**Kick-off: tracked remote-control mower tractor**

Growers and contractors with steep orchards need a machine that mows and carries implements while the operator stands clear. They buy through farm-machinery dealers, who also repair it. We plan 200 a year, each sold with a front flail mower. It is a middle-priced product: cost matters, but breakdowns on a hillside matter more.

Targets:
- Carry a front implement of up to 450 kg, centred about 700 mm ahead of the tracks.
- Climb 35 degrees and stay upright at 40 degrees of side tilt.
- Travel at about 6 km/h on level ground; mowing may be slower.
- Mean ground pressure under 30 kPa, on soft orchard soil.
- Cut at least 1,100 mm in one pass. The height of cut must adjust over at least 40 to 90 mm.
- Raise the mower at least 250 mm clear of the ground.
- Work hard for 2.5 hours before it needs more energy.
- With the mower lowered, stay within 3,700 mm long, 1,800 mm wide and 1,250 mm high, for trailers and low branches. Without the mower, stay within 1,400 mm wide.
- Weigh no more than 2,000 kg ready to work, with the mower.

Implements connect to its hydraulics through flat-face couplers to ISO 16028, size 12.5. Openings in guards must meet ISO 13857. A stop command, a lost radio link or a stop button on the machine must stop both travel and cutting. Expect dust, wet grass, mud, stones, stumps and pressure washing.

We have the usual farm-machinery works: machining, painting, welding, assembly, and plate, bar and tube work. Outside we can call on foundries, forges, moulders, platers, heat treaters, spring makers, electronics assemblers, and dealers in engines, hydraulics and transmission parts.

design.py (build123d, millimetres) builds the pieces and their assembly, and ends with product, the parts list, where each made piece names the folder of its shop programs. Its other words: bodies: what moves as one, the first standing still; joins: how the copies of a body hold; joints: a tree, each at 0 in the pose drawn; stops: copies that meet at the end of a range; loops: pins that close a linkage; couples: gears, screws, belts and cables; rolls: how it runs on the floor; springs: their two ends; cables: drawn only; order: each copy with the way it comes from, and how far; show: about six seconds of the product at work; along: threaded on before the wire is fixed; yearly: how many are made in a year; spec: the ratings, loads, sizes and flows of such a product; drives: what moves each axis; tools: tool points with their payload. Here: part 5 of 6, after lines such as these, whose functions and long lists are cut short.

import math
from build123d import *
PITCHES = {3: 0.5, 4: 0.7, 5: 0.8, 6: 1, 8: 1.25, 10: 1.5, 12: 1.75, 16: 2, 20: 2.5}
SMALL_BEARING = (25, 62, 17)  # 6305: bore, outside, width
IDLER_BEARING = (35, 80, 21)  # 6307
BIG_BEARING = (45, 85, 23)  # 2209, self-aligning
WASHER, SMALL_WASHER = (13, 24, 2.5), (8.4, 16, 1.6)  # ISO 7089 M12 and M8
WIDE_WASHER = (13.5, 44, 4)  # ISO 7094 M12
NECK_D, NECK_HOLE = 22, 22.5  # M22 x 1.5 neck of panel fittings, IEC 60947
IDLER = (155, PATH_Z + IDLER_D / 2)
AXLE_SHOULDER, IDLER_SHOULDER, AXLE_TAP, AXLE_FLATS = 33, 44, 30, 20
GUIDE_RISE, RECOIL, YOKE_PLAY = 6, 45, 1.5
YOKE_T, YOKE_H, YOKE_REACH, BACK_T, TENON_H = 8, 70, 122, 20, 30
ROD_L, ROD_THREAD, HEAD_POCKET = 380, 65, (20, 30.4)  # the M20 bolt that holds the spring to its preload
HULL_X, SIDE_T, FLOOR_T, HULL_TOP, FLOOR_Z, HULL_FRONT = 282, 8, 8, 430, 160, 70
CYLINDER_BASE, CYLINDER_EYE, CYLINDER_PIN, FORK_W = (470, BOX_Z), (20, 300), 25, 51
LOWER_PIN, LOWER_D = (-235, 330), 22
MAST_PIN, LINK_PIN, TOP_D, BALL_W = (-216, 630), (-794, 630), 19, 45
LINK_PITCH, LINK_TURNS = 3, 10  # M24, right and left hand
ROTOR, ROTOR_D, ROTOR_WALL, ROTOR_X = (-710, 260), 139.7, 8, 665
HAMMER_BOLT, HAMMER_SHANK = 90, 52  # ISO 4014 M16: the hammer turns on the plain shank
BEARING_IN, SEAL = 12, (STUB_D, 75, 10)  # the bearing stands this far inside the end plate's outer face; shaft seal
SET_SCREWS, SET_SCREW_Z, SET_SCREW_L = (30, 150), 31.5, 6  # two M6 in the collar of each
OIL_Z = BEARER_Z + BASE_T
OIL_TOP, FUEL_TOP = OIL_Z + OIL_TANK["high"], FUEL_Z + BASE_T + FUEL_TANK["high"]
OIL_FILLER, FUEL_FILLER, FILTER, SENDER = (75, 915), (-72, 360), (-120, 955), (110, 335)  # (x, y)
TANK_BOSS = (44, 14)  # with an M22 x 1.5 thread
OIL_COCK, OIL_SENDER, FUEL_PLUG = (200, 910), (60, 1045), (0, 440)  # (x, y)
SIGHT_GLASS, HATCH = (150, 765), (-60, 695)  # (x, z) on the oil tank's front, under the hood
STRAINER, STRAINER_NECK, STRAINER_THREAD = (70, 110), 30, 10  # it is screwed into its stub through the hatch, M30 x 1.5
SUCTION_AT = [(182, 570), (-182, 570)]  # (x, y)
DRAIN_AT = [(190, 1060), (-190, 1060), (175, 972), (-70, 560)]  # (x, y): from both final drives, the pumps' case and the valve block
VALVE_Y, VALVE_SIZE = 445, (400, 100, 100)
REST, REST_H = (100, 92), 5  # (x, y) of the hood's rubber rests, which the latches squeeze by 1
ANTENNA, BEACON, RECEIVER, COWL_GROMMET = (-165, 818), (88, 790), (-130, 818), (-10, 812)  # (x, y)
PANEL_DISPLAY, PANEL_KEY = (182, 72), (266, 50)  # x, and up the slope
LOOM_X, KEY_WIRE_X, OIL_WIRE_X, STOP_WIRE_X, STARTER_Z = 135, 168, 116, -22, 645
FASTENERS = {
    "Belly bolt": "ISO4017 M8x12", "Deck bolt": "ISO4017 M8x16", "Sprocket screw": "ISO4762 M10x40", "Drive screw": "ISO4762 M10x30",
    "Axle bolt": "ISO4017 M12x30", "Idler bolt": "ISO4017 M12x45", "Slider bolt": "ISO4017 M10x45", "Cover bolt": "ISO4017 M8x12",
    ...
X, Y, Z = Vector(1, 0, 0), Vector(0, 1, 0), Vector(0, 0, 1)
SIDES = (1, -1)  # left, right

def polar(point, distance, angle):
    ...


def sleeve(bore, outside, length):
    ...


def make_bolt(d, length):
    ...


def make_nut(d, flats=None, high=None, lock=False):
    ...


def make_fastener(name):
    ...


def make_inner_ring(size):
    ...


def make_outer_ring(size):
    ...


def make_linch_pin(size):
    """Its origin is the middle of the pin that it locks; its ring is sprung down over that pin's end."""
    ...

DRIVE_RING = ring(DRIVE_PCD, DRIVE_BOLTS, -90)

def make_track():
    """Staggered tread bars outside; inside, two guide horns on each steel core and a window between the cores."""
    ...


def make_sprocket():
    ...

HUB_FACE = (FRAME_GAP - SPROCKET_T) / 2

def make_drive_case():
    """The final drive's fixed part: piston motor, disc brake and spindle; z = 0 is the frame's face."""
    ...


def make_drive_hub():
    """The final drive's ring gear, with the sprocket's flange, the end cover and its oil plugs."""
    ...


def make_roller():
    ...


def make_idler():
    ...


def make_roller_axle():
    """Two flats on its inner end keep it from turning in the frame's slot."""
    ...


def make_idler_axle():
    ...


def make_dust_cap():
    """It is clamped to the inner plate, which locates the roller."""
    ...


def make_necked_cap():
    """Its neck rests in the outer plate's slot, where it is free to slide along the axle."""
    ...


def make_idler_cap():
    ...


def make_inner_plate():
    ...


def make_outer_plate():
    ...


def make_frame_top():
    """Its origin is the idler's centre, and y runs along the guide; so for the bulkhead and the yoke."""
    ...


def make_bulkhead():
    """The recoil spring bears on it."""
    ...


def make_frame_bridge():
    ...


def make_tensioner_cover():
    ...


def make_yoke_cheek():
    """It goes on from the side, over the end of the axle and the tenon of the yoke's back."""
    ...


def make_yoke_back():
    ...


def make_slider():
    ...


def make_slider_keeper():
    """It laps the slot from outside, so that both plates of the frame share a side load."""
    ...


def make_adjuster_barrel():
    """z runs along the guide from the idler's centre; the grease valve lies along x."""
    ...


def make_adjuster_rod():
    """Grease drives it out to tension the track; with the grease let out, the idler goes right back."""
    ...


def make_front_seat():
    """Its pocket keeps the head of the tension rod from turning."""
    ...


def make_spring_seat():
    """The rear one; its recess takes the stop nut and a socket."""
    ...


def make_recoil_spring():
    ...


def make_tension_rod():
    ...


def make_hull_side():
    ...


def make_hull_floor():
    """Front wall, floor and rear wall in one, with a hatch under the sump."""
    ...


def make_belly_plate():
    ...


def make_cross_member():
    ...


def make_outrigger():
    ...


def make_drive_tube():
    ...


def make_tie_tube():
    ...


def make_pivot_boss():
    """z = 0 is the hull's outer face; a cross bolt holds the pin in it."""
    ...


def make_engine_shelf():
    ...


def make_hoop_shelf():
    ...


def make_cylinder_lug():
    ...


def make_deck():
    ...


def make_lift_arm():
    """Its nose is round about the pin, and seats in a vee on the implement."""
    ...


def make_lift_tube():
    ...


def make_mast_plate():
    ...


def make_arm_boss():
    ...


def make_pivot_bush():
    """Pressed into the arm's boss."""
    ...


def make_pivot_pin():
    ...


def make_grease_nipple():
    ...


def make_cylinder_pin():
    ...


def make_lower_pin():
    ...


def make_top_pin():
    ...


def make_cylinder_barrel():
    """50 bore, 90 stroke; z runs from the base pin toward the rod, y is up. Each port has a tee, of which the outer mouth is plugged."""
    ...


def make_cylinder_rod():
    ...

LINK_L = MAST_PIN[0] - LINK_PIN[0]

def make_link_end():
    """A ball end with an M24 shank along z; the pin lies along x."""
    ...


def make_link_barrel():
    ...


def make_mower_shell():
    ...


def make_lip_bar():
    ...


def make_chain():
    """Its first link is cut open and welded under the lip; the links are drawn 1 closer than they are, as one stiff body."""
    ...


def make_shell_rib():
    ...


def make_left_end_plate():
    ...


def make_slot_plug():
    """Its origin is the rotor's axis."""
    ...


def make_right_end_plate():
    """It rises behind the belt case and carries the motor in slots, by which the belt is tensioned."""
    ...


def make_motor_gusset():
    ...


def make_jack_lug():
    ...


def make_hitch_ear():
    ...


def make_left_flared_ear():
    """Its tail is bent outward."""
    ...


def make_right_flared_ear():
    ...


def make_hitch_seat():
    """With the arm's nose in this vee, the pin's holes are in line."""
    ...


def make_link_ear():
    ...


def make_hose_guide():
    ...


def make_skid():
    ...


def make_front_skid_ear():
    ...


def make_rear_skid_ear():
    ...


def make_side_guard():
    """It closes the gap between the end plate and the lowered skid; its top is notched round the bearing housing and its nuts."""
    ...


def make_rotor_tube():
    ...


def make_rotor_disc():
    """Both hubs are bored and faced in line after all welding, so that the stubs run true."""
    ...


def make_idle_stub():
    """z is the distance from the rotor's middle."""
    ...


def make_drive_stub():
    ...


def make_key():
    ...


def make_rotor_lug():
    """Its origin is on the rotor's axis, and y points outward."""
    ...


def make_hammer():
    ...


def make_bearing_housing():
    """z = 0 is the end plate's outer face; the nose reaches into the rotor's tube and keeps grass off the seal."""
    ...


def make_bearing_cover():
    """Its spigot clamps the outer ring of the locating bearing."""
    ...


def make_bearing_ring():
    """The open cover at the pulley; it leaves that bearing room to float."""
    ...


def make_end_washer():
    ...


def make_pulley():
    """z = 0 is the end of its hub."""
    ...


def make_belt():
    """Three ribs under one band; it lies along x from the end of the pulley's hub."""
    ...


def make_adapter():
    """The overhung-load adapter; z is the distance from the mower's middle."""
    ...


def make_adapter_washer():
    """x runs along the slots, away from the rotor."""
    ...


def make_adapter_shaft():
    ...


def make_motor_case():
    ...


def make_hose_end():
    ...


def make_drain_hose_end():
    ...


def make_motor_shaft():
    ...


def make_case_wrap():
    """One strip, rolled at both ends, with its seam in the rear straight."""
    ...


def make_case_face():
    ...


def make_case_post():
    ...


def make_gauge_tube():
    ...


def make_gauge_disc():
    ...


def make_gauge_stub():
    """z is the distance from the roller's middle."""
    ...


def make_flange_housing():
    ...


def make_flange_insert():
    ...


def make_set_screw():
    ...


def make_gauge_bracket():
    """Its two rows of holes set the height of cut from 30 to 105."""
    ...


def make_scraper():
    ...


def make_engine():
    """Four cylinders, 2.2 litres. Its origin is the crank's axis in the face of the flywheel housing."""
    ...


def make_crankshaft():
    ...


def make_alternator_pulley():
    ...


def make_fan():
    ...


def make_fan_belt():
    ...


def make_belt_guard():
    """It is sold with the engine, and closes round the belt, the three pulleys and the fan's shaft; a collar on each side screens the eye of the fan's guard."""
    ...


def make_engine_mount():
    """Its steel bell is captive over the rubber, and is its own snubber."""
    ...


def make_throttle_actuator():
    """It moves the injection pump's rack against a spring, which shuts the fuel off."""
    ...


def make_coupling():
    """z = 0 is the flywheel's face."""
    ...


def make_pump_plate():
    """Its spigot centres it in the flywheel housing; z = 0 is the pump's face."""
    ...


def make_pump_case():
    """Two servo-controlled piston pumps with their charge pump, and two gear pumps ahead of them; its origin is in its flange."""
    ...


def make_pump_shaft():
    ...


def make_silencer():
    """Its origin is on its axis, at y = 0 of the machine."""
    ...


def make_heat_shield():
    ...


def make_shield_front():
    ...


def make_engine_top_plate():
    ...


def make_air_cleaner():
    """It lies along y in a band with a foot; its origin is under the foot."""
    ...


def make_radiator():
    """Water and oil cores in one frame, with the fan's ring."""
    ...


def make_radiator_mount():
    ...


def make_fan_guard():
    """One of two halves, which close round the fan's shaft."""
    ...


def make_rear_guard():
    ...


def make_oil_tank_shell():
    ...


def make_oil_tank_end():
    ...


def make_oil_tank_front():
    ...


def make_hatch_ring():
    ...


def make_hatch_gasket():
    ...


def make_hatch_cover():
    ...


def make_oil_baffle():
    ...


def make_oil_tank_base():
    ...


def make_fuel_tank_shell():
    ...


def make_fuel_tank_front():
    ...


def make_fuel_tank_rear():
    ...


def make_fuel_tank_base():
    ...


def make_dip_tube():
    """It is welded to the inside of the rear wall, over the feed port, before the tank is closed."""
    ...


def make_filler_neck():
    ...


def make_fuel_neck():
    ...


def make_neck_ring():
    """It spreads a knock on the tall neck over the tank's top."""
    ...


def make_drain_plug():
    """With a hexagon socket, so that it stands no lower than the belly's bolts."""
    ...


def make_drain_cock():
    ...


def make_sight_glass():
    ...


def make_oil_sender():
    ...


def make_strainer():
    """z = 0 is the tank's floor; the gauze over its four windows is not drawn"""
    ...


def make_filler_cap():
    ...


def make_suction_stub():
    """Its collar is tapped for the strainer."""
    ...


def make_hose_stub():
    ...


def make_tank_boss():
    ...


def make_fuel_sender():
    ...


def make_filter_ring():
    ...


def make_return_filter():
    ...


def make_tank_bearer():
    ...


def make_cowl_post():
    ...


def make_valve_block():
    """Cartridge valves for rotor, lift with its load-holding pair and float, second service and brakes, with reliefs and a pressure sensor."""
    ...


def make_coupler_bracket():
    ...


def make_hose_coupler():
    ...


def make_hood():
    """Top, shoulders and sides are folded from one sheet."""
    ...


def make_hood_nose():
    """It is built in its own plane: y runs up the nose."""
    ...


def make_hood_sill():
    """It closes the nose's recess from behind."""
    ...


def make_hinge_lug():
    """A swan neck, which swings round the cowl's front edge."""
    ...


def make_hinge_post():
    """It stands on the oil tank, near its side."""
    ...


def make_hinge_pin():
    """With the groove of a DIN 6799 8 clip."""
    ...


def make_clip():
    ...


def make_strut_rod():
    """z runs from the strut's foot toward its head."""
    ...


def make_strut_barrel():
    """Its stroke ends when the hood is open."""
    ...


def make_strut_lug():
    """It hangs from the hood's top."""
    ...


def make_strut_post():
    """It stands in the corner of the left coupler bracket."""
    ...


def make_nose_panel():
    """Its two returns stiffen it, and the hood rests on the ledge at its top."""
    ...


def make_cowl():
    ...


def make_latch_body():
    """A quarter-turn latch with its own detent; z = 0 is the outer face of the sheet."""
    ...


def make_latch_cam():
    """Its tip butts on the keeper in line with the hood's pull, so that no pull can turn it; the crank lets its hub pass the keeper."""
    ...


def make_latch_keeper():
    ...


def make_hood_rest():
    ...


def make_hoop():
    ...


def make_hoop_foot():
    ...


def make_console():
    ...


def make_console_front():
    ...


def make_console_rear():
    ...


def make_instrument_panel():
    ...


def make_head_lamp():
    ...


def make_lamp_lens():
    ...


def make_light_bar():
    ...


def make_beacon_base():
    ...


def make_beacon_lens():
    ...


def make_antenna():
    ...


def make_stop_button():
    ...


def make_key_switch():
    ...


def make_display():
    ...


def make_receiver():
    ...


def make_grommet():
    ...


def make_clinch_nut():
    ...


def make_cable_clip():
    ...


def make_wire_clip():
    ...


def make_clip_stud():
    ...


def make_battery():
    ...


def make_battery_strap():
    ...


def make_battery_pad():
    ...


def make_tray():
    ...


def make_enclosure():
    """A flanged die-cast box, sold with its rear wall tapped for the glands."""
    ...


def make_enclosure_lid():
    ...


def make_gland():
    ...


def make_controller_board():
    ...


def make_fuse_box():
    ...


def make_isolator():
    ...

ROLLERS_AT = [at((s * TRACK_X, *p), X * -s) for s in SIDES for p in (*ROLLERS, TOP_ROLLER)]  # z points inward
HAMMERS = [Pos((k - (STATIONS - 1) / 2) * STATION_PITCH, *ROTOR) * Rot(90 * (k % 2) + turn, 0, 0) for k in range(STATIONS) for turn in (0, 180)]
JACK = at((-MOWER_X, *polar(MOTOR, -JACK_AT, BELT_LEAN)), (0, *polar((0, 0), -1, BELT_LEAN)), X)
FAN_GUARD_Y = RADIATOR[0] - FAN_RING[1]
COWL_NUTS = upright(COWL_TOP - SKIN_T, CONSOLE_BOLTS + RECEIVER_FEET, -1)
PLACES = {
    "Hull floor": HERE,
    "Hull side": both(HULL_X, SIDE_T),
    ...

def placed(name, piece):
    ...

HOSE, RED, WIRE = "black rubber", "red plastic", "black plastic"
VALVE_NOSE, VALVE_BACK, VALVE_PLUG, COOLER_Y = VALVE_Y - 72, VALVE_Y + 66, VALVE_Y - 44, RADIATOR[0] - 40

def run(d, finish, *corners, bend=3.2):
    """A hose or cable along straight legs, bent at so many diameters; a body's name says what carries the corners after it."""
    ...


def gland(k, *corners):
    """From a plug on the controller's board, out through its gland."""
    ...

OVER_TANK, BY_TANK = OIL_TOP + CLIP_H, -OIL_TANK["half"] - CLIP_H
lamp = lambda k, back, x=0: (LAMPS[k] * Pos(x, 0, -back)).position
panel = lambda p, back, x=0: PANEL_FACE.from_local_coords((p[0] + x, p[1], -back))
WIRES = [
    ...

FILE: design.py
    run(4, WIRE, "hood", lamp(1, 16, 6), lamp(1, 32, 6), lamp(0, 32), lamp(0, 16)),
    run(6, WIRE, *gland(2, 440, (-16, 470, OVER_TANK), (-16, 804, OVER_TANK), (-16, 804, 964), (-110, 802, 964), (-110, 802, 939))),  # CAN and the stop loop to the receiver
    run(5, WIRE, (-140, 802, 939), (-140, 802, 985), (-104, 802, 985), (-104, 836, 985)),  # and on to the console's display
    run(4, WIRE, (*ANTENNA, 939), (*ANTENNA, 1017)),
    run(10, WIRE, *gland(3, 338, (24, 338, 578), (24, VALVE_PLUG, 578))),  # valve coils
    run(5, WIRE, *gland(4, 440, (40, 470, OVER_TANK), (-2, 806, OVER_TANK), (-2, 806, 940), (-14, 795, 989), (-14, 828, 989))),  # stop loop
    run(5, WIRE, (-22, 828, 982), (-22, 808, 982), (-6, 814, 930), (-6, 822, 860), (-6, 822, OVER_TANK), (STOP_WIRE_X, 900, OVER_TANK), (STOP_WIRE_X, 1120, OVER_TANK), (-270, 1140, 700), (-270, 1300, 530), (-270, 1890, 530),
        (-240, 1975, 438), (-200, 2124, 438), (-200, 2146, 462), (-200, 2164, 462)),  # to the rear stop button
    run(10, WIRE, *gland(5, 481, (108, 481, 556), (0, 780, 556), (0, 880, 540), (0, 934, 540))),  # pump coils and speed pickups
    run(10, WIRE, *gland(6, 430, (LOOM_X, 470, OVER_TANK), (LOOM_X, 1110, OVER_TANK), (80, 1200, 715), (80, 1350, 715))),  # engine loom
    run(6, WIRE, *gland(7, 360, (130, 400, 692), (130, VALVE_Y, 660), (130, VALVE_Y, 596))),  # pressure sensor
    run(5, WIRE, (137, VALVE_Y, 596), (137, VALVE_Y, 625), (OIL_WIRE_X, 492, 680), (OIL_WIRE_X, 492, OVER_TANK), (OIL_WIRE_X, 1000, OVER_TANK), (OIL_WIRE_X, OIL_SENDER[1], 844),
        (OIL_SENDER[0] + 13, OIL_SENDER[1], 844)),  # and on to the oil's level and temperature
    run(5, WIRE, (OIL_SENDER[0], OIL_SENDER[1] - 13, 844), (OIL_SENDER[0], 990, 844), (-40, 970, 857), (-40, 865, 857), (FILTER[0], 865, 857), (FILTER[0], FILTER[1] - 58, 857)),  # and to the filter's switch
    run(5, WIRE, (-197, 1785, 653), (-224, 1785, 653), (-224, 1750, 735), (-224, 1338, 735), (30, 1338, 722), (40, 1362, 722), (60, 1362, 722)),  # throttle actuator to the engine's plug
    run(5, WIRE, (*SENDER, FUEL_TOP + TANK_BOSS[1] + 30), (*SENDER, 500), (112, 362, 578), (80, 362, 578), (80, VALVE_PLUG, 578)),  # fuel level
    run(5, WIRE, panel(PANEL_DISPLAY, 28, 24), panel(PANEL_DISPLAY, 56, 24), (150, 1360, 800), (90, 1364, 770), (90, 1364, 730)),  # engine display
    run(6, WIRE, panel(PANEL_KEY, 36), panel(PANEL_KEY, 64), (130, 1340, 840), (70, 1360, 780), (70, 1360, 730)),  # key switch: start
    run(4, WIRE, panel(PANEL_KEY, 36, 6), panel(PANEL_KEY, 80, 6), (KEY_WIRE_X, 1290, 860), (KEY_WIRE_X, 1130, OVER_TANK), (KEY_WIRE_X, 470, OVER_TANK), (KEY_WIRE_X, 410, 790),
        (-138, 410, 790), (-138, 410, 706), (-138, 256, 706)),  # key switch: the main relay

    run(5, WIRE, (-112, 256, 704), (-112, 440, 704), (-60, 470, OVER_TANK), (-19, 816, OVER_TANK), (-19, 816, 948), (-60, 816, 975), (-90, 816, 975), (-90, 788, 975)),  # light bar
    run(5, WIRE, (-128, 256, 704), (-128, 425, 704), (-100, 470, 834), (60, 740, 840), (*BEACON, 845), (*BEACON, 877)),  # beacon
]


# ================================================================ copies by name, and the order of assembly
def each(*names):
    return [f"{name}-{k + 1}" for name in names for k in range(len(PLACES[name]))]


def place_of(copy):
    name, _, number = copy.rpartition("-")
    return PLACES[name][int(number) - 1]


def on(s, *names):
    """The copies on one side."""
    return [c for c in each(*names) if s * place_of(c).position.X > 0]


def put(copies, way, travel):
    return [{"put": copies, "from": [round(v, 5) for v in way], "travel": travel}]


def fit(copies, travel, way=1):
    """Steps that bring copies in along their own z; those of one direction share a step."""
    steps = {}
    for c in copies:
        steps.setdefault(tuple(round(v, 5) + 0 for v in Plane(place_of(c)).z_dir * way), []).append(c)
    return [step for z, some in steps.items() for step in put(some, z, travel)]


def steer(copies, *moves):
    """A step whose way in has corners; the moves lead from its place outward."""
    return [{"put": copies, "path": [[round(v, 2) for v in move] for move in moves]}]


def outward(travel, *names):
    return [step for s in SIDES for step in put(on(s, *names), X * s, travel)]


def first(*copies):
    return [{"put": list(copies)}]


def aside(name, steps, way, travel):
    """A group that is built first, and then brought in."""
    return [{"group": name, "steps": steps}] + put(["@" + name], way, travel)


def wheel_parts(n, *names):
    """The copies at both ends of wheel number n."""
    return [f"{name}-{2 * n - e}" for name in names for e in (1, 0)]


def wheel_steps(n, wheel, bearing, caps):
    rings = list(zip(wheel_parts(n, f"{bearing} outer ring"), wheel_parts(n, f"{bearing} inner ring")))
    return first(f"{wheel}-{n}") + fit(rings[0], 35) + fit([f"{wheel} axle-{n}"], 180, -1) + fit(rings[1], 50) + fit(caps, 30)


def numbers(copies):
    return [int(c.rpartition("-")[2]) for c in copies]


GUIDE_WAY = Vector(0, *polar((0, 0), 1, GUIDE_RISE))


def undercarriage(s):
    """The spring is squeezed in a press while its nut is run on; idler, adjuster and spring then slide in from the front as one."""
    n, bolts = 1 + (s < 0), on(s, "Seat bolt")
    cheeks, sliders, keepers = (wheel_parts(n, name) for name in ("Yoke cheek", "Slider", "Slider keeper"))
    idler = (first(f"Front seat-{n}") + fit([f"Tension rod-{n}"], ROD_L + 20) + fit([f"Recoil spring-{n}"], ROD_L) + fit([f"Spring seat-{n}"], 90, -1) + fit([f"Stop nut-{n}"], 45)
             + fit([f"Adjuster barrel-{n}", f"Adjuster rod-{n}"], 20, -1) + fit(bolts[:2], 35) + put([f"Yoke back-{n}"], -GUIDE_WAY, 20) + fit([f"Yoke bolt-{n}"], 50)
             + put(cheeks[:1], X, 20) + aside(f"idler wheel {n}", wheel_steps(n, "Idler", "Idler", wheel_parts(n, "Idler cap")), -X, 170) + put(cheeks[1:], -X, 20)
             + [step for plates in (sliders, keepers) for c, e in zip(plates, SIDES) for step in put([c], X * e, 20)] + fit(on(s, "Idler bolt", "Slider bolt"), 50))
    steps = aside(f"idler {n}", idler, -GUIDE_WAY, 1050) + fit(bolts[2:], 35)
    for m in numbers(on(s, "Roller")):
        steps += aside(f"roller {m}", wheel_steps(m, "Roller", "Wheel", [f"Dust cap-{m}", f"Necked cap-{m}"]), Z if ROLLERS_AT[m - 1].position.Z > IDLER[1] else -Z, 150)
    drive = first(f"Drive case-{n}", f"Drive hub-{n}") + fit([f"Sprocket-{n}"], 130) + fit(on(s, "Sprocket screw"), 130)
    return steps + fit(on(s, "Axle washer"), 10) + fit(on(s, "Axle bolt"), 35) + aside(f"drive {n}", drive, X * s, 320) + steer(on(s, "Drive screw"), X * -260 * s, Z * 400)


CHASSIS = (
    first("Hull floor-1") + outward(50, "Hull side") + put(each("Tie tube"), Z, 120) + fit(each("Pivot boss"), 40) + put(each("Cross member"), X, 860)
    + put(each("Cylinder lug"), -Y, 40) + outward(40, "Outrigger", "Drive tube", "Hoop shelf") + put(each("Engine shelf"), Z, 90) + fit(each("Hose stub")[-1:], 20) + outward(40, "Inner plate")
    + outward(40, "Frame top", "Frame bridge") + outward(170, "Bulkhead") + outward(40, "Outer plate")
    + undercarriage(1) + undercarriage(-1) + outward(20, "Tensioner cover") + fit(each("Cover bolt"), 20))

LIFT = (
    aside("lift frame", first("Lift tube-1") + outward(330, "Mast plate") + outward(40, "Lift arm") + outward(40, "Arm boss") + fit(each("Pivot bush"), 40, -1), Z, 300)
    + fit(each("Pivot pin"), 100) + fit(each("Grease nipple"), 10) + fit(each("Pivot bolt"), 95) + steer(each("Pivot nut"), Z * -25, Y * 80, Z * 200)
    + [step for n in (1, 2) for step in put([f"Cylinder barrel-{n}", f"Cylinder rod-{n}"], -Z, 220)]
    + [step for c in each("Cylinder pin") for step in steer([c], Plane(place_of(c)).z_dir * (100 if place_of(c).position.Y > HULL_FRONT else 69), Z * 300)] + fit(each("Cylinder linch pin"), 40))

OIL_STUBS, FUEL_STUBS, FLOOR_STUB = each("Hose stub")[:len(DRAIN_AT)], each("Hose stub")[len(DRAIN_AT):-1], each("Hose stub")[-1:]
FUEL = [{"group": "fuel tank", "steps": first("Fuel tank shell-1") + put(["Fuel tank front-1"], -Y, 20) + aside("fuel tank rear", first("Fuel tank rear-1") + put(each("Dip tube"), -Y, 20), Y, 190)
             + put(["Fuel tank base-1"], -Z, 20) + fit(["Neck ring-1", "Tank boss-1", "Tank boss-2", *FUEL_STUBS], 20) + fit(each("Fuel neck"), 20) + fit(each("Fuel sender"), 240)}]
FUEL += steer(["@fuel tank"], Z * 26, Y * -30, Z * 300) + fit(each("Fuel tank bolt", "Drain plug"), 20)

POWER = (
    fit(each("Engine mount"), 40) + [step for s in SIDES for step in steer(on(s, "Mount nut")[:2], Z * -25, X * -100 * s, Z * 200)]
    + aside("power pack", first(*each("Engine", "Crankshaft", "Fan", "Alternator pulley", "Belt guard")) + [{"put": each("Fan belt"), "in_place": "wound"}]
            + put(each("Throttle actuator"), -X, 80) + fit(each("Throttle screw"), 25) + fit(each("Coupling"), 60) + fit(each("Coupling screw"), 60) + put(each("Pump plate"), -Y, 30) + fit(each("Plate bolt"), 40)
            + put(each("Pump case", "Pump shaft"), -Y, 70) + fit(each("Pump bolt"), 40), Z, 320)
    + fit(each("Mount nut")[4:], 25) + put(each("Silencer"), X, 60) + fit(each("Silencer bolt"), 35)
    + aside("shield", first("Heat shield-1") + put(each("Shield front"), -Y, 20), X, 220) + fit(each("Shield bolt"), 20)
    + fit(each("Engine top plate"), 100) + fit(each("Top plate bolt"), 30)
    + aside("panel", first("Instrument panel-1") + fit(["Display-1", "Key switch-1"], 45) + fit(each("Display screw")[:2], 20) + fit(each("Display nut")[:2], 12) + fit(["Panel nut-10"], 40), Z, 60)
    + fit(each("Panel bolt"), 20) + fit(each("Air cleaner"), 60) + fit(each("Cleaner bolt"), 20)
    + aside("cooling", first("Rear guard-1") + fit(["Stop button-2"], 45) + fit(["Panel nut-9"], 40)
            + aside("radiator", first("Radiator-1") + fit(each("Radiator mount"), 20), -Y, 80) + fit(each("Radiator bolt"), 25), Y, 290)
    + fit(each("Guard bolt"), 35) + [step for c in each("Guard nut") for step in steer([c], Plane(place_of(c)).z_dir * 35, Y * (FAN_GUARD_Y - place_of(c).position.Y), Z * 600)]
    + put(["Fan guard-1"], X, 300) + put(["Fan guard-2"], -X, 300) + fit(each("Fan guard bolt"), 15)
    + put(each("Belly plate"), -Z, 20) + fit(each("Belly bolt"), 20) + fit(["Earth bolt-2"], 20))

OIL = (
    put(each("Tank bearer"), Z, 250) + fit(each("Bearer bolt"), 25)
    + aside("oil tank", first("Oil tank shell-1") + put(each("Oil baffle"), -Z, 240) + put(each("Oil tank front"), -Y, 20) + put(each("Oil tank end"), Y, 20) + put(each("Oil tank base"), -Z, 20)
            + fit([*each("Tank boss")[2:], *OIL_STUBS, *each("Filler neck", "Filter ring", "Hatch ring", "Suction stub", "Cowl post", "Latch keeper", "Clip stud")], 20) + put(each("Hinge post"), Z, 20)
            + [step for c, (x, _) in zip(each("Strainer"), SUCTION_AT) for step in steer([c], Z * (HATCH[1] - OIL_Z - STRAINER[1] / 2), X * (HATCH[0] - x), Y * -120)]
            + fit(each("Hatch gasket"), 10) + fit(each("Hatch cover"), 10) + fit(each("Hatch bolt", "Drain cock", "Sight glass", "Cable clip", "Wire clip"), 20) + fit(each("Clip nut"), 15)
            + fit(each("Return filter", "Oil sender"), 190) + fit(each("Filter screw"), 25), Z, 160)
    + [step for s in SIDES for step in steer(on(s, "Oil tank bolt"), Z * 20, X * 100 * s)])

COWL_CLINCHES, TRAY_CLINCHES = each("Clinch nut")[:len(COWL_NUTS)], each("Clinch nut")[len(COWL_NUTS):]
DECK = (
    put(each("Deck"), Z, 380) + fit(each("Deck bolt"), 20) + fit(each("Valve block"), 400) + fit(each("Valve screw"), 115) + fit(["Filler cap-2"], 25)
    + aside("left bracket", first("Coupler bracket-1") + put(each("Strut post"), Y + Z, 20), Z, 30) + fit(["Coupler bracket-2"], 30) + fit(each("Coupler bolt"), 20) + fit(each("Hose coupler"), 35) + fit(each("Coupler nut"), 35)
    + fit(each("Battery"), 100) + aside("strap", first("Battery strap-1") + fit(["Battery pad-1"], 200), Z, 200) + fit(each("Strap bolt") + ["Earth bolt-1"], 20)
    + aside("tray", first("Tray-1") + fit(TRAY_CLINCHES + each("Battery pad")[1:], 10), Z, 240) + fit(each("Tray bolt"), 20)
    + aside("controller", first("Enclosure-1") + fit(each("Gland"), 15) + fit(each("Controller board"), 50) + fit(each("Board screw"), 50) + fit(each("Enclosure lid"), 20) + fit(each("Lid screw"), 15), Z, 40)
    + fit(each("Fuse box", "Isolator"), 30) + fit(each("Tray screw"), 15) + put(each("Nose panel"), Z, 220) + fit(each("Nose bolt"), 15) + put(each("Hood rest"), Z, 10))

HOOD = (
    [{"group": "hood", "steps": first("Hood-1") + put(each("Hood nose"), -Z, 260) + put(each("Hood sill"), Y, 30) + put(each("Hinge lug", "Strut lug"), -Z, 30)
      + [step for n in (1, 2) for step in fit([f"Head lamp-{n}", f"Lamp lens-{n}"], 25) + fit([f"Latch body-{n}"], 30) + fit([f"Panel nut-{n + 2}"], 25) + fit([f"Latch cam-{n}"], 40, -1)]
      + fit(["Panel nut-1", "Panel nut-2"], 25) + put(each("Strut rod", "Strut barrel"), -Z, 280) + steer(["Hinge pin-3"], X * 15, Z * -280) + put(["Hinge clip-3"], -Z, 280)}]
    + steer(["@hood"], (0, 3, 3), Z * 330) + fit(each("Hinge pin")[:2], 20) + put(each("Hinge clip")[:2], Z, 30)
    + steer(["Hinge pin-4"], X * -15, Z * -40, Y * -200) + steer(["Hinge clip-4"], Z * 15, Y * -35, X * -25, Z * -55, Y * -200))

COVERS = (
    aside("cowl", first("Cowl-1") + fit(COWL_CLINCHES, 10) + fit(each("Grommet"), 10) + put(each("Beacon base", "Beacon lens"), Z, 25) + fit(["Panel nut-7"], 25)
          + fit(each("Receiver"), 20) + fit(each("Receiver screw"), 15)
          + aside("console", first("Console-1") + put(each("Console front"), -Y, 20) + put(each("Console rear"), Y, 20) + fit(["Light bar-1", "Antenna-1", "Display-2", "Stop button-1"], 45)
                  + fit(each("Display screw")[2:], 20) + fit(each("Display nut")[2:], 12) + fit(["Panel nut-5", "Panel nut-6", "Panel nut-8"], 36), Z, 60) + fit(each("Console screw"), 15), Z, 330)
    + fit(each("Cowl screw"), 20) + fit(["Filler cap-1"], 25)
    + aside("hoop", first("Hoop-1") + put(each("Hoop foot"), -Z, 20), Z, 650) + fit(each("Hoop bolt"), 40) + fit(each("Hoop nut"), 22))

ROTOR_STEPS = (
    first("Rotor tube-1") + fit(each("Rotor disc"), 90)
    + [step for way in (Y, Z, -Y, -Z) for step in put([c for c in each("Rotor lug") if Plane(place_of(c)).y_dir.dot(way) > 0.9], way, 20)]
    + fit(each("Idle stub", "Drive stub"), 90)
    + [step for way in (Y, Z, -Y, -Z) for step in put([c for c in each("Hammer") if Plane(place_of(c)).y_dir.dot(way) > 0.9], way, 60)]
    + [step for name, along in (("Hammer bolt", 95), ("Hammer nut", -32)) for way in (Y, Z, -Y, -Z)
       for step in steer([c for c, h in zip(each(name), HAMMERS) if Plane(h).y_dir.dot(way) > 0.9], X * along, X.cross(way) * 260)])

GAUGE_STEPS = (
    first("Gauge tube-1") + fit(each("Gauge disc"), 40) + fit(each("Gauge stub"), 50)
    + [step for s, n in zip(SIDES, (1, 2)) for step in aside(
        f"gauge bearing {n}", first(f"Gauge bracket-{n}") + put([f"Flange housing-{n}", f"Flange insert-{n}"], X * -s, 20) + fit(on(s, "Flange bolt"), 50) + fit(on(s, "Flange washer"), 25) + fit(on(s, "Flange nut"), 25), X * s, 50)]
    + fit(each("Set screw"), 10) + put(each("Scraper"), Y, 80) + fit(each("Scraper bolt"), 25))

EARS = ("Hitch ear", "Left flared ear", "Right flared ear")
MOWER = (
    first("Mower shell-1") + put(each("Shell rib"), -Z, 320) + put(each("Lip bar"), -Z, 20) + put(each("Chain"), -Z, 20) + put(["Left end plate-1"], X, 30) + put(["Right end plate-1"], -X, 30)
    + put(each("Hitch seat"), Y, 20) + put(each(*EARS), Y + Z, 40) + put(each("Link ear", "Hose guide", "Motor gusset"), Z, 30) + put(each("Jack lug"), X, 30)
    + aside("rotor", ROTOR_STEPS, -Z, 350)
    + [step for s, n in zip(SIDES, (1, 2)) for step in aside(f"housing {n}", first(f"Bearing housing-{n}") + fit([f"Shaft seal-{n}"], 40)
                                                                + put([f"Slot plug-{n}"], -Z, 30) + fit([f"Plug washer-{n}"], 10) + fit([f"Plug bolt-{n}"], 30), X * s, 140)
       + put([f"Rotor outer ring-{n}", f"Rotor inner ring-{n}"], X * s, 100)]
    + fit(each("Housing bolt"), 45)
    + [step for c in each("Housing nut") for step in steer([c], Plane(place_of(c)).z_dir * 22, Y * (place_of(c).position.Y - ROTOR[0]), Z * -350)]
    + fit(["End washer-1"], 20) + fit(["End bolt-1"], 30) + fit(each("Bearing cover", "Bearing ring"), 80) + fit(each("Bearing screw"), 20)
    + aside("gauge roller", GAUGE_STEPS, -Z, 200) + fit(each("Bracket bolt"), 40) + fit(each("Bracket nut"), 25)
    + put(each("Adapter", "Adapter shaft"), X, 110) + fit(each("Adapter washer"), 10) + fit(each("Adapter bolt"), 30)
    + put(each("Motor case", "Motor shaft"), X, 50) + fit(each("Motor screw"), 30) + fit(each("Hose end", "Drain hose end"), 15)
    + [{"group": "jack", "steps": first("Jack screw-1") + fit(each("Jack nut"), 42, -1)}] + steer(["@jack"], Plane(JACK).z_dir * 33.5, X * 40, Y * 200)
    + put(each("Key"), Y, 15) + fit(each("Pulley"), 90) + fit(each("End washer")[1:], 20) + fit(each("End bolt")[1:], 30) + [{"put": each("Belt"), "in_place": "wound"}]
    + fit(each("Case post"), 20) + steer(["Post bolt-1"], X * 30, Y * 60, Z * -450) + fit(["Post bolt-2"], 30)
    + aside("belt case", first("Case wrap-1") + put(each("Case face"), -X, 20), -X, 130) + fit(each("Case bolt"), 20)
    + [step for s, n in zip(SIDES, (1, 2)) for step in aside(f"skid {n}", first(f"Skid-{n}") + put(on(s, "Front skid ear", "Rear skid ear"), Z, 30), X * s, 130)]
    + put(each("Side guard"), -Z, 200) + fit(each("Skid bolt"), 45) + fit(each("Skid nut"), 25))

COUPLING_UP = (
    aside("mower", MOWER, -Y, 180) + fit(each("Lower pin"), 90)
    + aside("top link", first("Link barrel-1") + aside("link end", first("Rear link end-1") + fit(each("Link nut"), 100, -1), Y, 100) + put(["Front link end-1"], -Y, 100), Z, 80)
    + fit(each("Top pin"), 100) + fit(each("Lower linch pin", "Top linch pin"), 45))

ORDER = CHASSIS + LIFT + FUEL + POWER + DECK + OIL + HOOD + COVERS + [{"put": each("Track"), "in_place": "wound"}] + COUPLING_UP


if __name__ == "__main__":
    assembly = Compound(children=[
        *placed("Hull floor", make_hull_floor()),  # Hull floor
        *placed("Hull side", make_hull_side()),  # Hull side
        *placed("Tie tube", make_tie_tube()),  # Tie tube
        *placed("Pivot boss", make_pivot_boss()),  # Pivot boss
        *placed("Cross member", make_cross_member()),  # Cross member
        *placed("Outrigger", make_outrigger()),  # Outrigger
        *placed("Drive tube", make_drive_tube()),  # Drive tube
        *placed("Cylinder lug", make_cylinder_lug()),  # Cylinder lug
        *placed("Engine shelf", make_engine_shelf()),  # Engine shelf
        *placed("Hoop shelf", make_hoop_shelf()),  # Hoop shelf
        *placed("Inner plate", make_inner_plate()),  # Inner plate
        *placed("Frame top", make_frame_top()),  # Frame top
        *placed("Bulkhead", make_bulkhead()),  # Bulkhead
        *placed("Frame bridge", make_frame_bridge()),  # Frame bridge
        *placed("Outer plate", make_outer_plate()),  # Outer plate
        *placed("Belly plate", make_belly_plate()),  # Belly plate
        *placed("Belly bolt", make_fastener("Belly bolt")),  # Belly bolt
        *placed("Deck", make_deck()),  # Deck
        *placed("Deck bolt", make_fastener("Deck bolt")),  # Deck bolt
        *placed("Track", make_track()),  # Track
        *placed("Drive case", make_drive_case()),  # Drive case
        *placed("Drive hub", make_drive_hub()),  # Drive hub
        *placed("Sprocket", make_sprocket()),  # Sprocket
        *placed("Sprocket screw", make_fastener("Sprocket screw")),  # Sprocket screw
        *placed("Drive screw", make_fastener("Drive screw")),  # Drive screw
        *placed("Roller", make_roller()),  # Roller
        *placed("Roller axle", make_roller_axle()),  # Roller axle
        *placed("Idler", make_idler()),  # Idler
        *placed("Idler axle", make_idler_axle()),  # Idler axle
        *placed("Wheel inner ring", make_inner_ring(SMALL_BEARING)),  # Wheel inner ring
        *placed("Wheel outer ring", make_outer_ring(SMALL_BEARING)),  # Wheel outer ring
        *placed("Dust cap", make_dust_cap()),  # Dust cap
        *placed("Necked cap", make_necked_cap()),  # Necked cap
        *placed("Idler inner ring", make_inner_ring(IDLER_BEARING)),  # Idler inner ring
        *placed("Idler outer ring", make_outer_ring(IDLER_BEARING)),  # Idler outer ring
        *placed("Idler cap", make_idler_cap()),  # Idler cap
        *placed("Axle washer", sleeve(*WIDE_WASHER)),  # Axle washer
        *placed("Axle bolt", make_fastener("Axle bolt")),  # Axle bolt
        *placed("Yoke back", make_yoke_back()),  # Yoke back
        *placed("Yoke cheek", make_yoke_cheek()),  # Yoke cheek
        *placed("Slider", make_slider()),  # Slider
        *placed("Slider keeper", make_slider_keeper()),  # Slider keeper
        *placed("Slider bolt", make_fastener("Slider bolt")),  # Slider bolt
        *placed("Idler bolt", make_fastener("Idler bolt")),  # Idler bolt
        *placed("Yoke bolt", make_fastener("Yoke bolt")),  # Yoke bolt
        *placed("Adjuster barrel", make_adjuster_barrel()),  # Adjuster barrel
        *placed("Adjuster rod", make_adjuster_rod()),  # Adjuster rod
        *placed("Seat bolt", make_fastener("Seat bolt")),  # Seat bolt
        *placed("Tension rod", make_tension_rod()),  # Tension rod
        *placed("Stop nut", make_fastener("Stop nut")),  # Stop nut
        *placed("Front seat", make_front_seat()),  # Front seat
        *placed("Spring seat", make_spring_seat()),  # Spring seat
        *placed("Recoil spring", make_recoil_spring()),  # Recoil spring
        *placed("Tensioner cover", make_tensioner_cover()),  # Tensioner cover
        *placed("Cover bolt", make_fastener("Cover bolt")),  # Cover bolt
        *placed("Lift arm", make_lift_arm()),  # Lift arm
        *placed("Lift tube", make_lift_tube()),  # Lift tube
        *placed("Mast plate", make_mast_plate()),  # Mast plate
        *placed("Arm boss", make_arm_boss()),  # Arm boss
        *placed("Pivot bush", make_pivot_bush()),  # Pivot bush
        *placed("Pivot pin", make_pivot_pin()),  # Pivot pin
        *placed("Grease nipple", make_grease_nipple()),  # Grease nipple
        *placed("Pivot bolt", make_fastener("Pivot bolt")),  # Pivot bolt
        *placed("Pivot nut", make_fastener("Pivot nut")),  # Pivot nut
        *placed("Cylinder barrel", make_cylinder_barrel()),  # Cylinder barrel
        *placed("Cylinder rod", make_cylinder_rod()),  # Cylinder rod
        *placed("Cylinder pin", make_cylinder_pin()),  # Cylinder pin
        *placed("Lower pin", make_lower_pin()),  # Lower pin
        *placed("Top pin", make_top_pin()),  # Top pin
        *placed("Cylinder linch pin", make_linch_pin(CYLINDER_PIN)),  # Cylinder linch pin
        *placed("Lower linch pin", make_linch_pin(LOWER_D)),  # Lower linch pin
        *placed("Top linch pin", make_linch_pin(TOP_D)),  # Top linch pin
        *placed("Rear link end", make_link_end()),  # Rear link end
        *placed("Front link end", make_link_end()),  # Front link end
        *placed("Link barrel", make_link_barrel()),  # Link barrel
        *placed("Link nut", make_nut(24, 36, 12)),  # Link nut
        *placed("Mower shell", make_mower_shell()),  # Mower shell
        *placed("Shell rib", make_shell_rib()),  # Shell rib
        *placed("Lip bar", make_lip_bar()),  # Lip bar
        *placed("Chain", make_chain()),  # Chain
        *placed("Left end plate", make_left_end_plate()),  # Left end plate
        *placed("Right end plate", make_right_end_plate()),  # Right end plate
        *placed("Motor gusset", make_motor_gusset()),  # Motor gusset
        *placed("Jack lug", make_jack_lug()),  # Jack lug
        *placed("Jack screw", make_fastener("Jack screw")),  # Jack screw
        *placed("Jack nut", make_fastener("Jack nut")),  # Jack nut
        *placed("Hitch ear", make_hitch_ear()),  # Hitch ear
        *placed("Left flared ear", make_left_flared_ear()),  # Left flared ear
        *placed("Right flared ear", make_right_flared_ear()),  # Right flared ear
        *placed("Hitch seat", make_hitch_seat()),  # Hitch seat
        *placed("Link ear", make_link_ear()),  # Link ear
        *placed("Hose guide", make_hose_guide()),  # Hose guide
        *placed("Skid", make_skid()),  # Skid
        *placed("Front skid ear", make_front_skid_ear()),  # Front skid ear
        *placed("Rear skid ear", make_rear_skid_ear()),  # Rear skid ear
        *placed("Side guard", make_side_guard()),  # Side guard
        *placed("Skid bolt", make_fastener("Skid bolt")),  # Skid bolt
        *placed("Skid nut", make_fastener("Skid nut")),  # Skid nut
        *placed("Rotor tube", make_rotor_tube()),  # Rotor tube
        *placed("Rotor disc", make_rotor_disc()),  # Rotor disc
        *placed("Idle stub", make_idle_stub()),  # Idle stub
        *placed("Drive stub", make_drive_stub()),  # Drive stub
        *placed("Rotor lug", make_rotor_lug()),  # Rotor lug
        *placed("Hammer", make_hammer()),  # Hammer
        *placed("Hammer bolt", make_bolt(16, HAMMER_BOLT)),  # Hammer bolt
        *placed("Hammer nut", make_fastener("Hammer nut")),  # Hammer nut
        *placed("Bearing housing", make_bearing_housing()),  # Bearing housing
        *placed("Slot plug", make_slot_plug()),  # Slot plug
        *placed("Plug washer", sleeve(*SMALL_WASHER)),  # Plug washer
        *placed("Plug bolt", make_fastener("Plug bolt")),  # Plug bolt
        *placed("Housing bolt", make_fastener("Housing bolt")),  # Housing bolt
        *placed("Housing nut", make_fastener("Housing nut")),  # Housing nut
        *placed("Shaft seal", sleeve(*SEAL)),  # Shaft seal
        *placed("Rotor inner ring", make_inner_ring(BIG_BEARING)),  # Rotor inner ring
        *placed("Rotor outer ring", make_outer_ring(BIG_BEARING)),  # Rotor outer ring
        *placed("Bearing cover", make_bearing_cover()),  # Bearing cover
        *placed("Bearing ring", make_bearing_ring()),  # Bearing ring
        *placed("Bearing screw", make_fastener("Bearing screw")),  # Bearing screw
        *placed("End washer", make_end_washer()),  # End washer
        *placed("End bolt", make_fastener("End bolt")),  # End bolt
        *placed("Key", make_key()),  # Key
        *placed("Pulley", make_pulley()),  # Pulley
        *placed("Belt", make_belt()),  # Belt
        *placed("Adapter", make_adapter()),  # Adapter
        *placed("Adapter shaft", make_adapter_shaft()),  # Adapter shaft
        *placed("Adapter washer", make_adapter_washer()),  # Adapter washer
        *placed("Adapter bolt", make_fastener("Adapter bolt")),  # Adapter bolt
        *placed("Motor case", make_motor_case()),  # Motor case
        *placed("Hose end", make_hose_end()),  # Hose end
        *placed("Drain hose end", make_drain_hose_end()),  # Drain hose end
        *placed("Motor shaft", make_motor_shaft()),  # Motor shaft
        *placed("Motor screw", make_fastener("Motor screw")),  # Motor screw
        *placed("Case wrap", make_case_wrap()),  # Case wrap
        *placed("Case face", make_case_face()),  # Case face
        *placed("Case post", make_case_post()),  # Case post
        *placed("Post bolt", make_fastener("Post bolt")),  # Post bolt
        *placed("Case bolt", make_fastener("Case bolt")),  # Case bolt
        *placed("Gauge tube", make_gauge_tube()),  # Gauge tube
        *placed("Gauge disc", make_gauge_disc()),  # Gauge disc
        *placed("Gauge stub", make_gauge_stub()),  # Gauge stub
        *placed("Flange housing", make_flange_housing()),  # Flange housing
        *placed("Flange insert", make_flange_insert()),  # Flange insert
        *placed("Set screw", make_set_screw()),  # Set screw
        *placed("Flange bolt", make_fastener("Flange bolt")),  # Flange bolt
        *placed("Flange washer", sleeve(*WASHER)),  # Flange washer
        *placed("Flange nut", make_fastener("Flange nut")),  # Flange nut
        *placed("Gauge bracket", make_gauge_bracket()),  # Gauge bracket
        *placed("Bracket bolt", make_fastener("Bracket bolt")),  # Bracket bolt
        *placed("Bracket nut", make_fastener("Bracket nut")),  # Bracket nut
        *placed("Scraper", make_scraper()),  # Scraper
        *placed("Scraper bolt", make_fastener("Scraper bolt")),  # Scraper bolt
        *placed("Engine", make_engine()),  # Engine
        *placed("Crankshaft", make_crankshaft()),  # Crankshaft
        *placed("Alternator pulley", make_alternator_pulley()),  # Alternator pulley
        *placed("Fan", make_fan()),  # Fan
        *placed("Fan belt", make_fan_belt()),  # Fan belt
        *placed("Belt guard", make_belt_guard()),  # Belt guard
        *placed("Throttle actuator", make_throttle_actuator()),  # Throttle actuator
        *placed("Throttle screw", make_fastener("Throttle screw")),  # Throttle screw
        *placed("Engine mount", make_engine_mount()),  # Engine mount
        *placed("Mount nut", make_fastener("Mount nut")),  # Mount nut
        *placed("Coupling", make_coupling()),  # Coupling
        *placed("Coupling screw", make_fastener("Coupling screw")),  # Coupling screw
        *placed("Pump plate", make_pump_plate()),  # Pump plate
        *placed("Plate bolt", make_fastener("Plate bolt")),  # Plate bolt
        *placed("Pump case", make_pump_case()),  # Pump case
        *placed("Pump shaft", make_pump_shaft()),  # Pump shaft
        *placed("Pump bolt", make_fastener("Pump bolt")),  # Pump bolt
        *placed("Silencer", make_silencer()),  # Silencer
        *placed("Silencer bolt", make_fastener("Silencer bolt")),  # Silencer bolt
        *placed("Heat shield", make_heat_shield()),  # Heat shield
        *placed("Shield front", make_shield_front()),  # Shield front
        *placed("Shield bolt", make_fastener("Shield bolt")),  # Shield bolt
        *placed("Engine top plate", make_engine_top_plate()),  # Engine top plate
        *placed("Top plate bolt", make_fastener("Top plate bolt")),  # Top plate bolt
        *placed("Air cleaner", make_air_cleaner()),  # Air cleaner
        *placed("Cleaner bolt", make_fastener("Cleaner bolt")),  # Cleaner bolt
        *placed("Instrument panel", make_instrument_panel()),  # Instrument panel
        *placed("Panel bolt", make_fastener("Panel bolt")),  # Panel bolt
        *placed("Radiator", make_radiator()),  # Radiator
        *placed("Radiator mount", make_radiator_mount()),  # Radiator mount
        *placed("Fan guard", make_fan_guard()),  # Fan guard
        *placed("Fan guard bolt", make_fastener("Fan guard bolt")),  # Fan guard bolt
        *placed("Rear guard", make_rear_guard()),  # Rear guard
        *placed("Radiator bolt", make_fastener("Radiator bolt")),  # Radiator bolt
        *placed("Guard bolt", make_fastener("Guard bolt")),  # Guard bolt
        *placed("Guard nut", make_fastener("Guard nut")),  # Guard nut
        *placed("Fuel tank base", make_fuel_tank_base()),  # Fuel tank base
        *placed("Fuel tank shell", make_fuel_tank_shell()),  # Fuel tank shell
        *placed("Fuel tank front", make_fuel_tank_front()),  # Fuel tank front
        *placed("Fuel tank rear", make_fuel_tank_rear()),  # Fuel tank rear
        *placed("Dip tube", make_dip_tube()),  # Dip tube
        *placed("Fuel tank bolt", make_fastener("Fuel tank bolt")),  # Fuel tank bolt
        *placed("Tank boss", make_tank_boss()),  # Tank boss
        *placed("Drain plug", make_drain_plug()),  # Drain plug
        *placed("Fuel sender", make_fuel_sender()),  # Fuel sender
        *placed("Oil sender", make_oil_sender()),  # Oil sender
        *placed("Drain cock", make_drain_cock()),  # Drain cock
        *placed("Sight glass", make_sight_glass()),  # Sight glass
        *placed("Oil tank base", make_oil_tank_base()),  # Oil tank base
        *placed("Oil tank shell", make_oil_tank_shell()),  # Oil tank shell
        *placed("Oil tank end", make_oil_tank_end()),  # Oil tank end
        *placed("Oil tank front", make_oil_tank_front()),  # Oil tank front
        *placed("Hatch ring", make_hatch_ring()),  # Hatch ring
        *placed("Hatch gasket", make_hatch_gasket()),  # Hatch gasket
        *placed("Hatch cover", make_hatch_cover()),  # Hatch cover
        *placed("Hatch bolt", make_fastener("Hatch bolt")),  # Hatch bolt
        *placed("Strainer", make_strainer()),  # Strainer
        *placed("Oil baffle", make_oil_baffle()),  # Oil baffle
        *placed("Oil tank bolt", make_fastener("Oil tank bolt")),  # Oil tank bolt
        *placed("Filler neck", make_filler_neck()),  # Filler neck
        *placed("Neck ring", make_neck_ring()),  # Neck ring
        *placed("Fuel neck", make_fuel_neck()),  # Fuel neck
        *placed("Filler cap", make_filler_cap()),  # Filler cap
        *placed("Cable clip", make_cable_clip()),  # Cable clip
        *placed("Wire clip", make_wire_clip()),  # Wire clip
        *placed("Clip stud", make_clip_stud()),  # Clip stud
        *placed("Clip nut", make_fastener("Clip nut")),  # Clip nut
        *placed("Suction stub", make_suction_stub()),  # Suction stub
        *placed("Hose stub", make_hose_stub()),  # Hose stub
        *placed("Filter ring", make_filter_ring()),  # Filter ring
        *placed("Return filter", make_return_filter()),  # Return filter
        *placed("Filter screw", make_fastener("Filter screw")),  # Filter screw
        *placed("Tank bearer", make_tank_bearer()),  # Tank bearer
        *placed("Bearer bolt", make_fastener("Bearer bolt")),  # Bearer bolt
        *placed("Cowl post", make_cowl_post()),  # Cowl post
        *placed("Latch keeper", make_latch_keeper()),  # Latch keeper
        *placed("Hinge post", make_hinge_post()),  # Hinge post
        *placed("Valve block", make_valve_block()),  # Valve block
        *placed("Valve screw", make_fastener("Valve screw")),  # Valve screw
        *placed("Coupler bracket", make_coupler_bracket()),  # Coupler bracket
        *placed("Coupler bolt", make_fastener("Coupler bolt")),  # Coupler bolt
        *placed("Hose coupler", make_hose_coupler()),  # Hose coupler
        *placed("Coupler nut", make_nut(24, 30, 8)),  # Coupler nut
        *placed("Hood", make_hood()),  # Hood
        *placed("Hood nose", make_hood_nose()),  # Hood nose
        *placed("Hood sill", make_hood_sill()),  # Hood sill
        *placed("Hinge lug", make_hinge_lug()),  # Hinge lug
        *placed("Strut lug", make_strut_lug()),  # Strut lug
        *placed("Strut post", make_strut_post()),  # Strut post
        *placed("Strut rod", make_strut_rod()),  # Strut rod
        *placed("Strut barrel", make_strut_barrel()),  # Strut barrel
        *placed("Hinge pin", make_hinge_pin()),  # Hinge pin
        *placed("Hinge clip", make_clip()),  # Hinge clip
        *placed("Latch body", make_latch_body()),  # Latch body
        *placed("Latch cam", make_latch_cam()),  # Latch cam
        *placed("Hood rest", make_hood_rest()),  # Hood rest
        *placed("Head lamp", make_head_lamp()),  # Head lamp
        *placed("Lamp lens", make_lamp_lens()),  # Lamp lens
        *placed("Nose panel", make_nose_panel()),  # Nose panel
        *placed("Nose bolt", make_fastener("Nose bolt")),  # Nose bolt
        *placed("Cowl", make_cowl()),  # Cowl
        *placed("Cowl screw", make_fastener("Cowl screw")),  # Cowl screw
        *placed("Clinch nut", make_clinch_nut()),  # Clinch nut
        *placed("Grommet", make_grommet()),  # Grommet
        *placed("Hoop", make_hoop()),  # Hoop
        *placed("Hoop foot", make_hoop_foot()),  # Hoop foot
        *placed("Hoop bolt", make_fastener("Hoop bolt")),  # Hoop bolt
        *placed("Hoop nut", make_fastener("Hoop nut")),  # Hoop nut
        *placed("Console", make_console()),  # Console
        *placed("Console front", make_console_front()),  # Console front
        *placed("Console rear", make_console_rear()),  # Console rear
        *placed("Console screw", make_fastener("Console screw")),  # Console screw
        *placed("Receiver", make_receiver()),  # Receiver
        *placed("Receiver screw", make_fastener("Receiver screw")),  # Receiver screw
        *placed("Light bar", make_light_bar()),  # Light bar
        *placed("Antenna", make_antenna()),  # Antenna
        *placed("Beacon base", make_beacon_base()),  # Beacon base
        *placed("Beacon lens", make_beacon_lens()),  # Beacon lens
        *placed("Display", make_display()),  # Display
        *placed("Display screw", make_fastener("Display screw")),  # Display screw
        *placed("Display nut", make_fastener("Display nut")),  # Display nut
        *placed("Stop button", make_stop_button()),  # Stop button
        *placed("Key switch", make_key_switch()),  # Key switch
        *placed("Panel nut", make_nut(NECK_D, 26, 5)),  # Panel nut
        *placed("Battery", make_battery()),  # Battery
        *placed("Battery pad", make_battery_pad()),  # Battery pad
        *placed("Battery strap", make_battery_strap()),  # Battery strap
        *placed("Strap bolt", make_fastener("Strap bolt")),  # Strap bolt
        *placed("Earth bolt", make_fastener("Earth bolt")),  # Earth bolt
        *placed("Tray", make_tray()),  # Tray
        *placed("Tray bolt", make_fastener("Tray bolt")),  # Tray bolt
        *placed("Enclosure", make_enclosure()),  # Enclosure
        *placed("Enclosure lid", make_enclosure_lid()),  # Enclosure lid
        *placed("Lid screw", make_fastener("Lid screw")),  # Lid screw
        *placed("Gland", make_gland()),  # Gland
        *placed("Controller board", make_controller_board()),  # Controller board
        *placed("Board screw", make_fastener("Board screw")),  # Board screw
        *placed("Fuse box", make_fuse_box()),  # Fuse box
        *placed("Isolator", make_isolator()),  # Isolator
        *placed("Tray screw", make_fastener("Tray screw")),  # Tray screw
    ])


# ================================================================ the product
S355, S235, DC01, C45 = "structural steel S355", "mild steel S235", "steel DC01", "steel C45"
BLACK, GREY, ORANGE, ZINC, PLASTIC = "#232427 paint", "#34363a paint", "#e8502a paint", "zinc steel", "black plastic"


def made(material, finish, *names, **more):
    return {name: {"folder": name.lower().replace(" ", "_"), "material": material, "finish": finish, **more} for name in names}


def bought(what, material, finish, grams, **more):
    return {"bought": what, "material": material, "finish": finish, "grams": grams, **more}


def thread(d, start, end, male=False, pitch=None):
    return {"male": male, "d": d, "pitch": pitch or PITCHES[d], "from": list(start), "to": list(end)}


def taps(d, plane, points, depth):
    """Tapped holes that go into the plane's back."""
    return [thread(d, plane.from_local_coords((*p, 0)), plane.from_local_coords((*p, -depth))) for p in points]


def pairs(kind, these, those):
    return [[a, b, kind] for a in these for b in those]


LINCH_PINS = ("Cylinder linch pin", "Lower linch pin", "Top linch pin")
NECK, TANK_THREAD = ([thread(NECK_D, (0, 0, 0), (0, 0, -length), True, 1.5)] for length in (16, 12))
FINAL_DRIVE = "hydraulic final drive: 18 cm3 piston motor, planetary reducer 27:1, spring-applied brake, speed pickup, 30 MPa"
CYLINDER = "hydraulic cylinder 50/28 x 90, 21 MPa"
DIESEL = "diesel engine 37 kW at 2600 rpm, four cylinders, with starter, glow plugs and their relay, oil pressure switch, 12 V 55 A alternator and fan"
PUMPS = "hydraulic pump stack: tandem piston pump 2 x 22 cm3 with 12 V proportional control, gear pumps 28 + 8 cm3, SAE B"
ADAPTER = "overhung-load adapter SAE A, two taper roller bearings"
GEAR_MOTOR = "hydraulic gear motor 32 cm3, 25 MPa, with relief and anti-cavitation valves, SAE A"
FLANGE_UNIT = "flange bearing unit UCFL205 with set screws"
TOP_LINK = "top link category 1, M24"

GAS_STRUT = "gas strut 8/18, 250 N, with eye ends"
LATCH_UNIT = "quarter-turn latch with detent and cranked cam"
TRACK_ADJUSTER = "track adjuster: grease cylinder 40 x 70 with flange, filling and relief valve, 40 MPa"
SMALL, MIDDLE, BIG = "ball bearing 6305-2RS 25x62x17", "ball bearing 6307-2RS 35x80x21", "self-aligning ball bearing 2209-2RS 45x85x23"
XZ_BACK = lambda y: Plane((0, y, 0), x_dir=X, z_dir=-Y)

PIECES = {
    **made(S355, BLACK, "Hull side", "Inner plate", "Outer plate", "Tie tube", "Pivot boss", "Cross member", "Outrigger", "Drive tube", "Cylinder lug", "Bulkhead", "Yoke back", "Yoke cheek", "Slider keeper", "Lift arm", "Arm boss", "Lift tube", "Mast plate",
           "Left end plate", "Right end plate", "Slot plug", *EARS, "Hitch seat", "Link ear", "Jack lug", "Motor gusset", "Shell rib", "Rotor tube", "Rotor disc", "Rotor lug",
           "Gauge bracket", "Gauge stub", "Pump plate", "Front skid ear", "Rear skid ear", "Side guard", "Bearing housing"),
    **made(S235, BLACK, "Hull floor", "Frame top", "Frame bridge", "Engine shelf", "Hoop shelf", "Belly plate", "Deck", "Tensioner cover", "Hose guide", "Gauge tube", "Gauge disc",
           "Engine top plate", "Tank bearer", "Coupler bracket", "Strut post", "Hoop", "Hoop foot", "Battery strap", "Tray", "Bearing cover", "Bearing ring",
           "Fuel tank base", "Fuel tank shell", "Fuel tank front", "Fuel tank rear", "Fuel neck", "Neck ring", "Tank boss", "Oil tank base", "Oil tank shell", "Oil tank front", "Oil tank end", "Oil baffle",
           "Hatch ring", "Hatch cover", "Filler neck", "Suction stub", "Hose stub", "Filter ring", "Cowl post", "Hinge post", "Latch keeper"),
    **made(S235, GREY, "Mower shell", "Lip bar", "Nose panel", "Instrument panel"),
    **made(DC01, GREY, "Case wrap", "Case face"),
    **made(DC01, BLACK, "Heat shield", "Shield front", "Fan guard", "Console", "Console front", "Console rear"),
    **made(DC01, ORANGE, "Hood", "Hood nose", "Hood sill", "Cowl"),
    **made(S235, ORANGE, "Rear guard", "Hinge lug", "Strut lug"),
    **made(C45, BLACK, "Roller", "Idler"),
    **made(C45, ZINC, "Roller axle", "Idler axle", "Pivot pin", "Cylinder pin", "Lower pin", "Top pin"),
    **made(S355, ZINC, "Slider", "Front seat", "Spring seat", "Adapter washer"),
    **made(S235, "bare steel", "Dip tube"),
    **made(S235, ZINC, "Dust cap", "Necked cap", "Idler cap", "End washer", "Case post", "Hinge pin"),
    **made(S355, "blackened steel", "Idle stub", "Drive stub"),
    **made("cast iron", "blackened steel", "Pulley"),
    **made("wear steel 450 HB", GREY, "Skid"),
    **made("wear steel 450 HB", BLACK, "Sprocket", "Scraper"),
    **made("alloy steel 42CrMo4", "#a3281f paint", "Hammer"),
    **made("phosphor bronze", "bronze", "Pivot bush"),
    **made("spring steel", BLACK, "Recoil spring"),
    **made("FR4", "green plastic", "Controller board"),
    **{name: {"bought": size} for name, size in FASTENERS.items()},
    "Tension rod": bought(f"hexagon bolt DIN 931 M20x{ROD_L}, class 10.9", "alloy steel 42CrMo4", ZINC, 1010, threads=[thread(20, (0, 0, ROD_THREAD - ROD_L), (0, 0, -ROD_L), True)]),
    "Adjuster barrel": bought(TRACK_ADJUSTER, C45, BLACK, 4200),
    "Adjuster rod": bought(TRACK_ADJUSTER, C45, "chrome", 3040, threads=[thread(16, (0, 0, YOKE_REACH + BACK_T), (0, 0, YOKE_REACH + BACK_T + AXLE_TAP))]),
    "Axle washer": bought("washer ISO 7094 M12, 13.5 x 44 x 4", S235, ZINC, 43),
    "Set screw": {"bought": f"ISO4026 M6x{SET_SCREW_L}"},
    "Flange washer": {"bought": "ISO7089 M12"},
    "Plug washer": {"bought": "ISO7089 M8"},
    "Wheel inner ring": bought(SMALL, "bearing steel 100Cr6", "steel", 70),
    "Wheel outer ring": bought(SMALL, "bearing steel 100Cr6", "steel", 160),
    "Idler inner ring": bought(MIDDLE, "bearing steel 100Cr6", "steel", 150),
    "Idler outer ring": bought(MIDDLE, "bearing steel 100Cr6", "steel", 310),
    "Hinge clip": {"bought": "DIN6799 8"},
    "Clinch nut": {"bought": "CLINCH M6"},
    "Gland": {"bought": "GLAND M16"},
    "Hood rest": {"bought": f"FOOT 20x{REST_H}"},
    "Track": bought("rubber track 250 x 90 x 46 with steel cores and cords", "rubber NR", "#2b2826 rubber", 68000),
    "Drive case": bought(FINAL_DRIVE, "cast iron", BLACK, 17000, threads=taps(10, Plane((0, 0, 0), x_dir=X, z_dir=-Z), [(u, -v) for u, v in DRIVE_RING], 22)),
    "Drive hub": bought(FINAL_DRIVE, "cast iron", "#8a6a3a paint", 14000, threads=taps(10, Plane.XY.offset(HUB_FACE), DRIVE_RING, 21.9)),
    "Grease nipple": bought("grease nipple M6, DIN 71412 A", C45, ZINC, 3, threads=[thread(6, (0, 0, 0), (0, 0, -5.5), True)]),
    "Cylinder barrel": bought(CYLINDER, S355, BLACK, 5200),
    "Cylinder rod": bought(CYLINDER, C45, "chrome", 2400),
    **{name: bought(f"linch pin 6 with spring ring for a {d} mm pin, DIN 11023", C45, ZINC, 18) for name, d in zip(LINCH_PINS, (CYLINDER_PIN, LOWER_D, TOP_D))},
    "Link barrel": bought(TOP_LINK, S235, "#c9bd92 paint", 1400, threads=[thread(24, (0, 0, 85), (0, 0, 185), pitch=3), thread(24, (0, 0, LINK_L - 85), (0, 0, LINK_L - 185), pitch=LINK_PITCH)]),
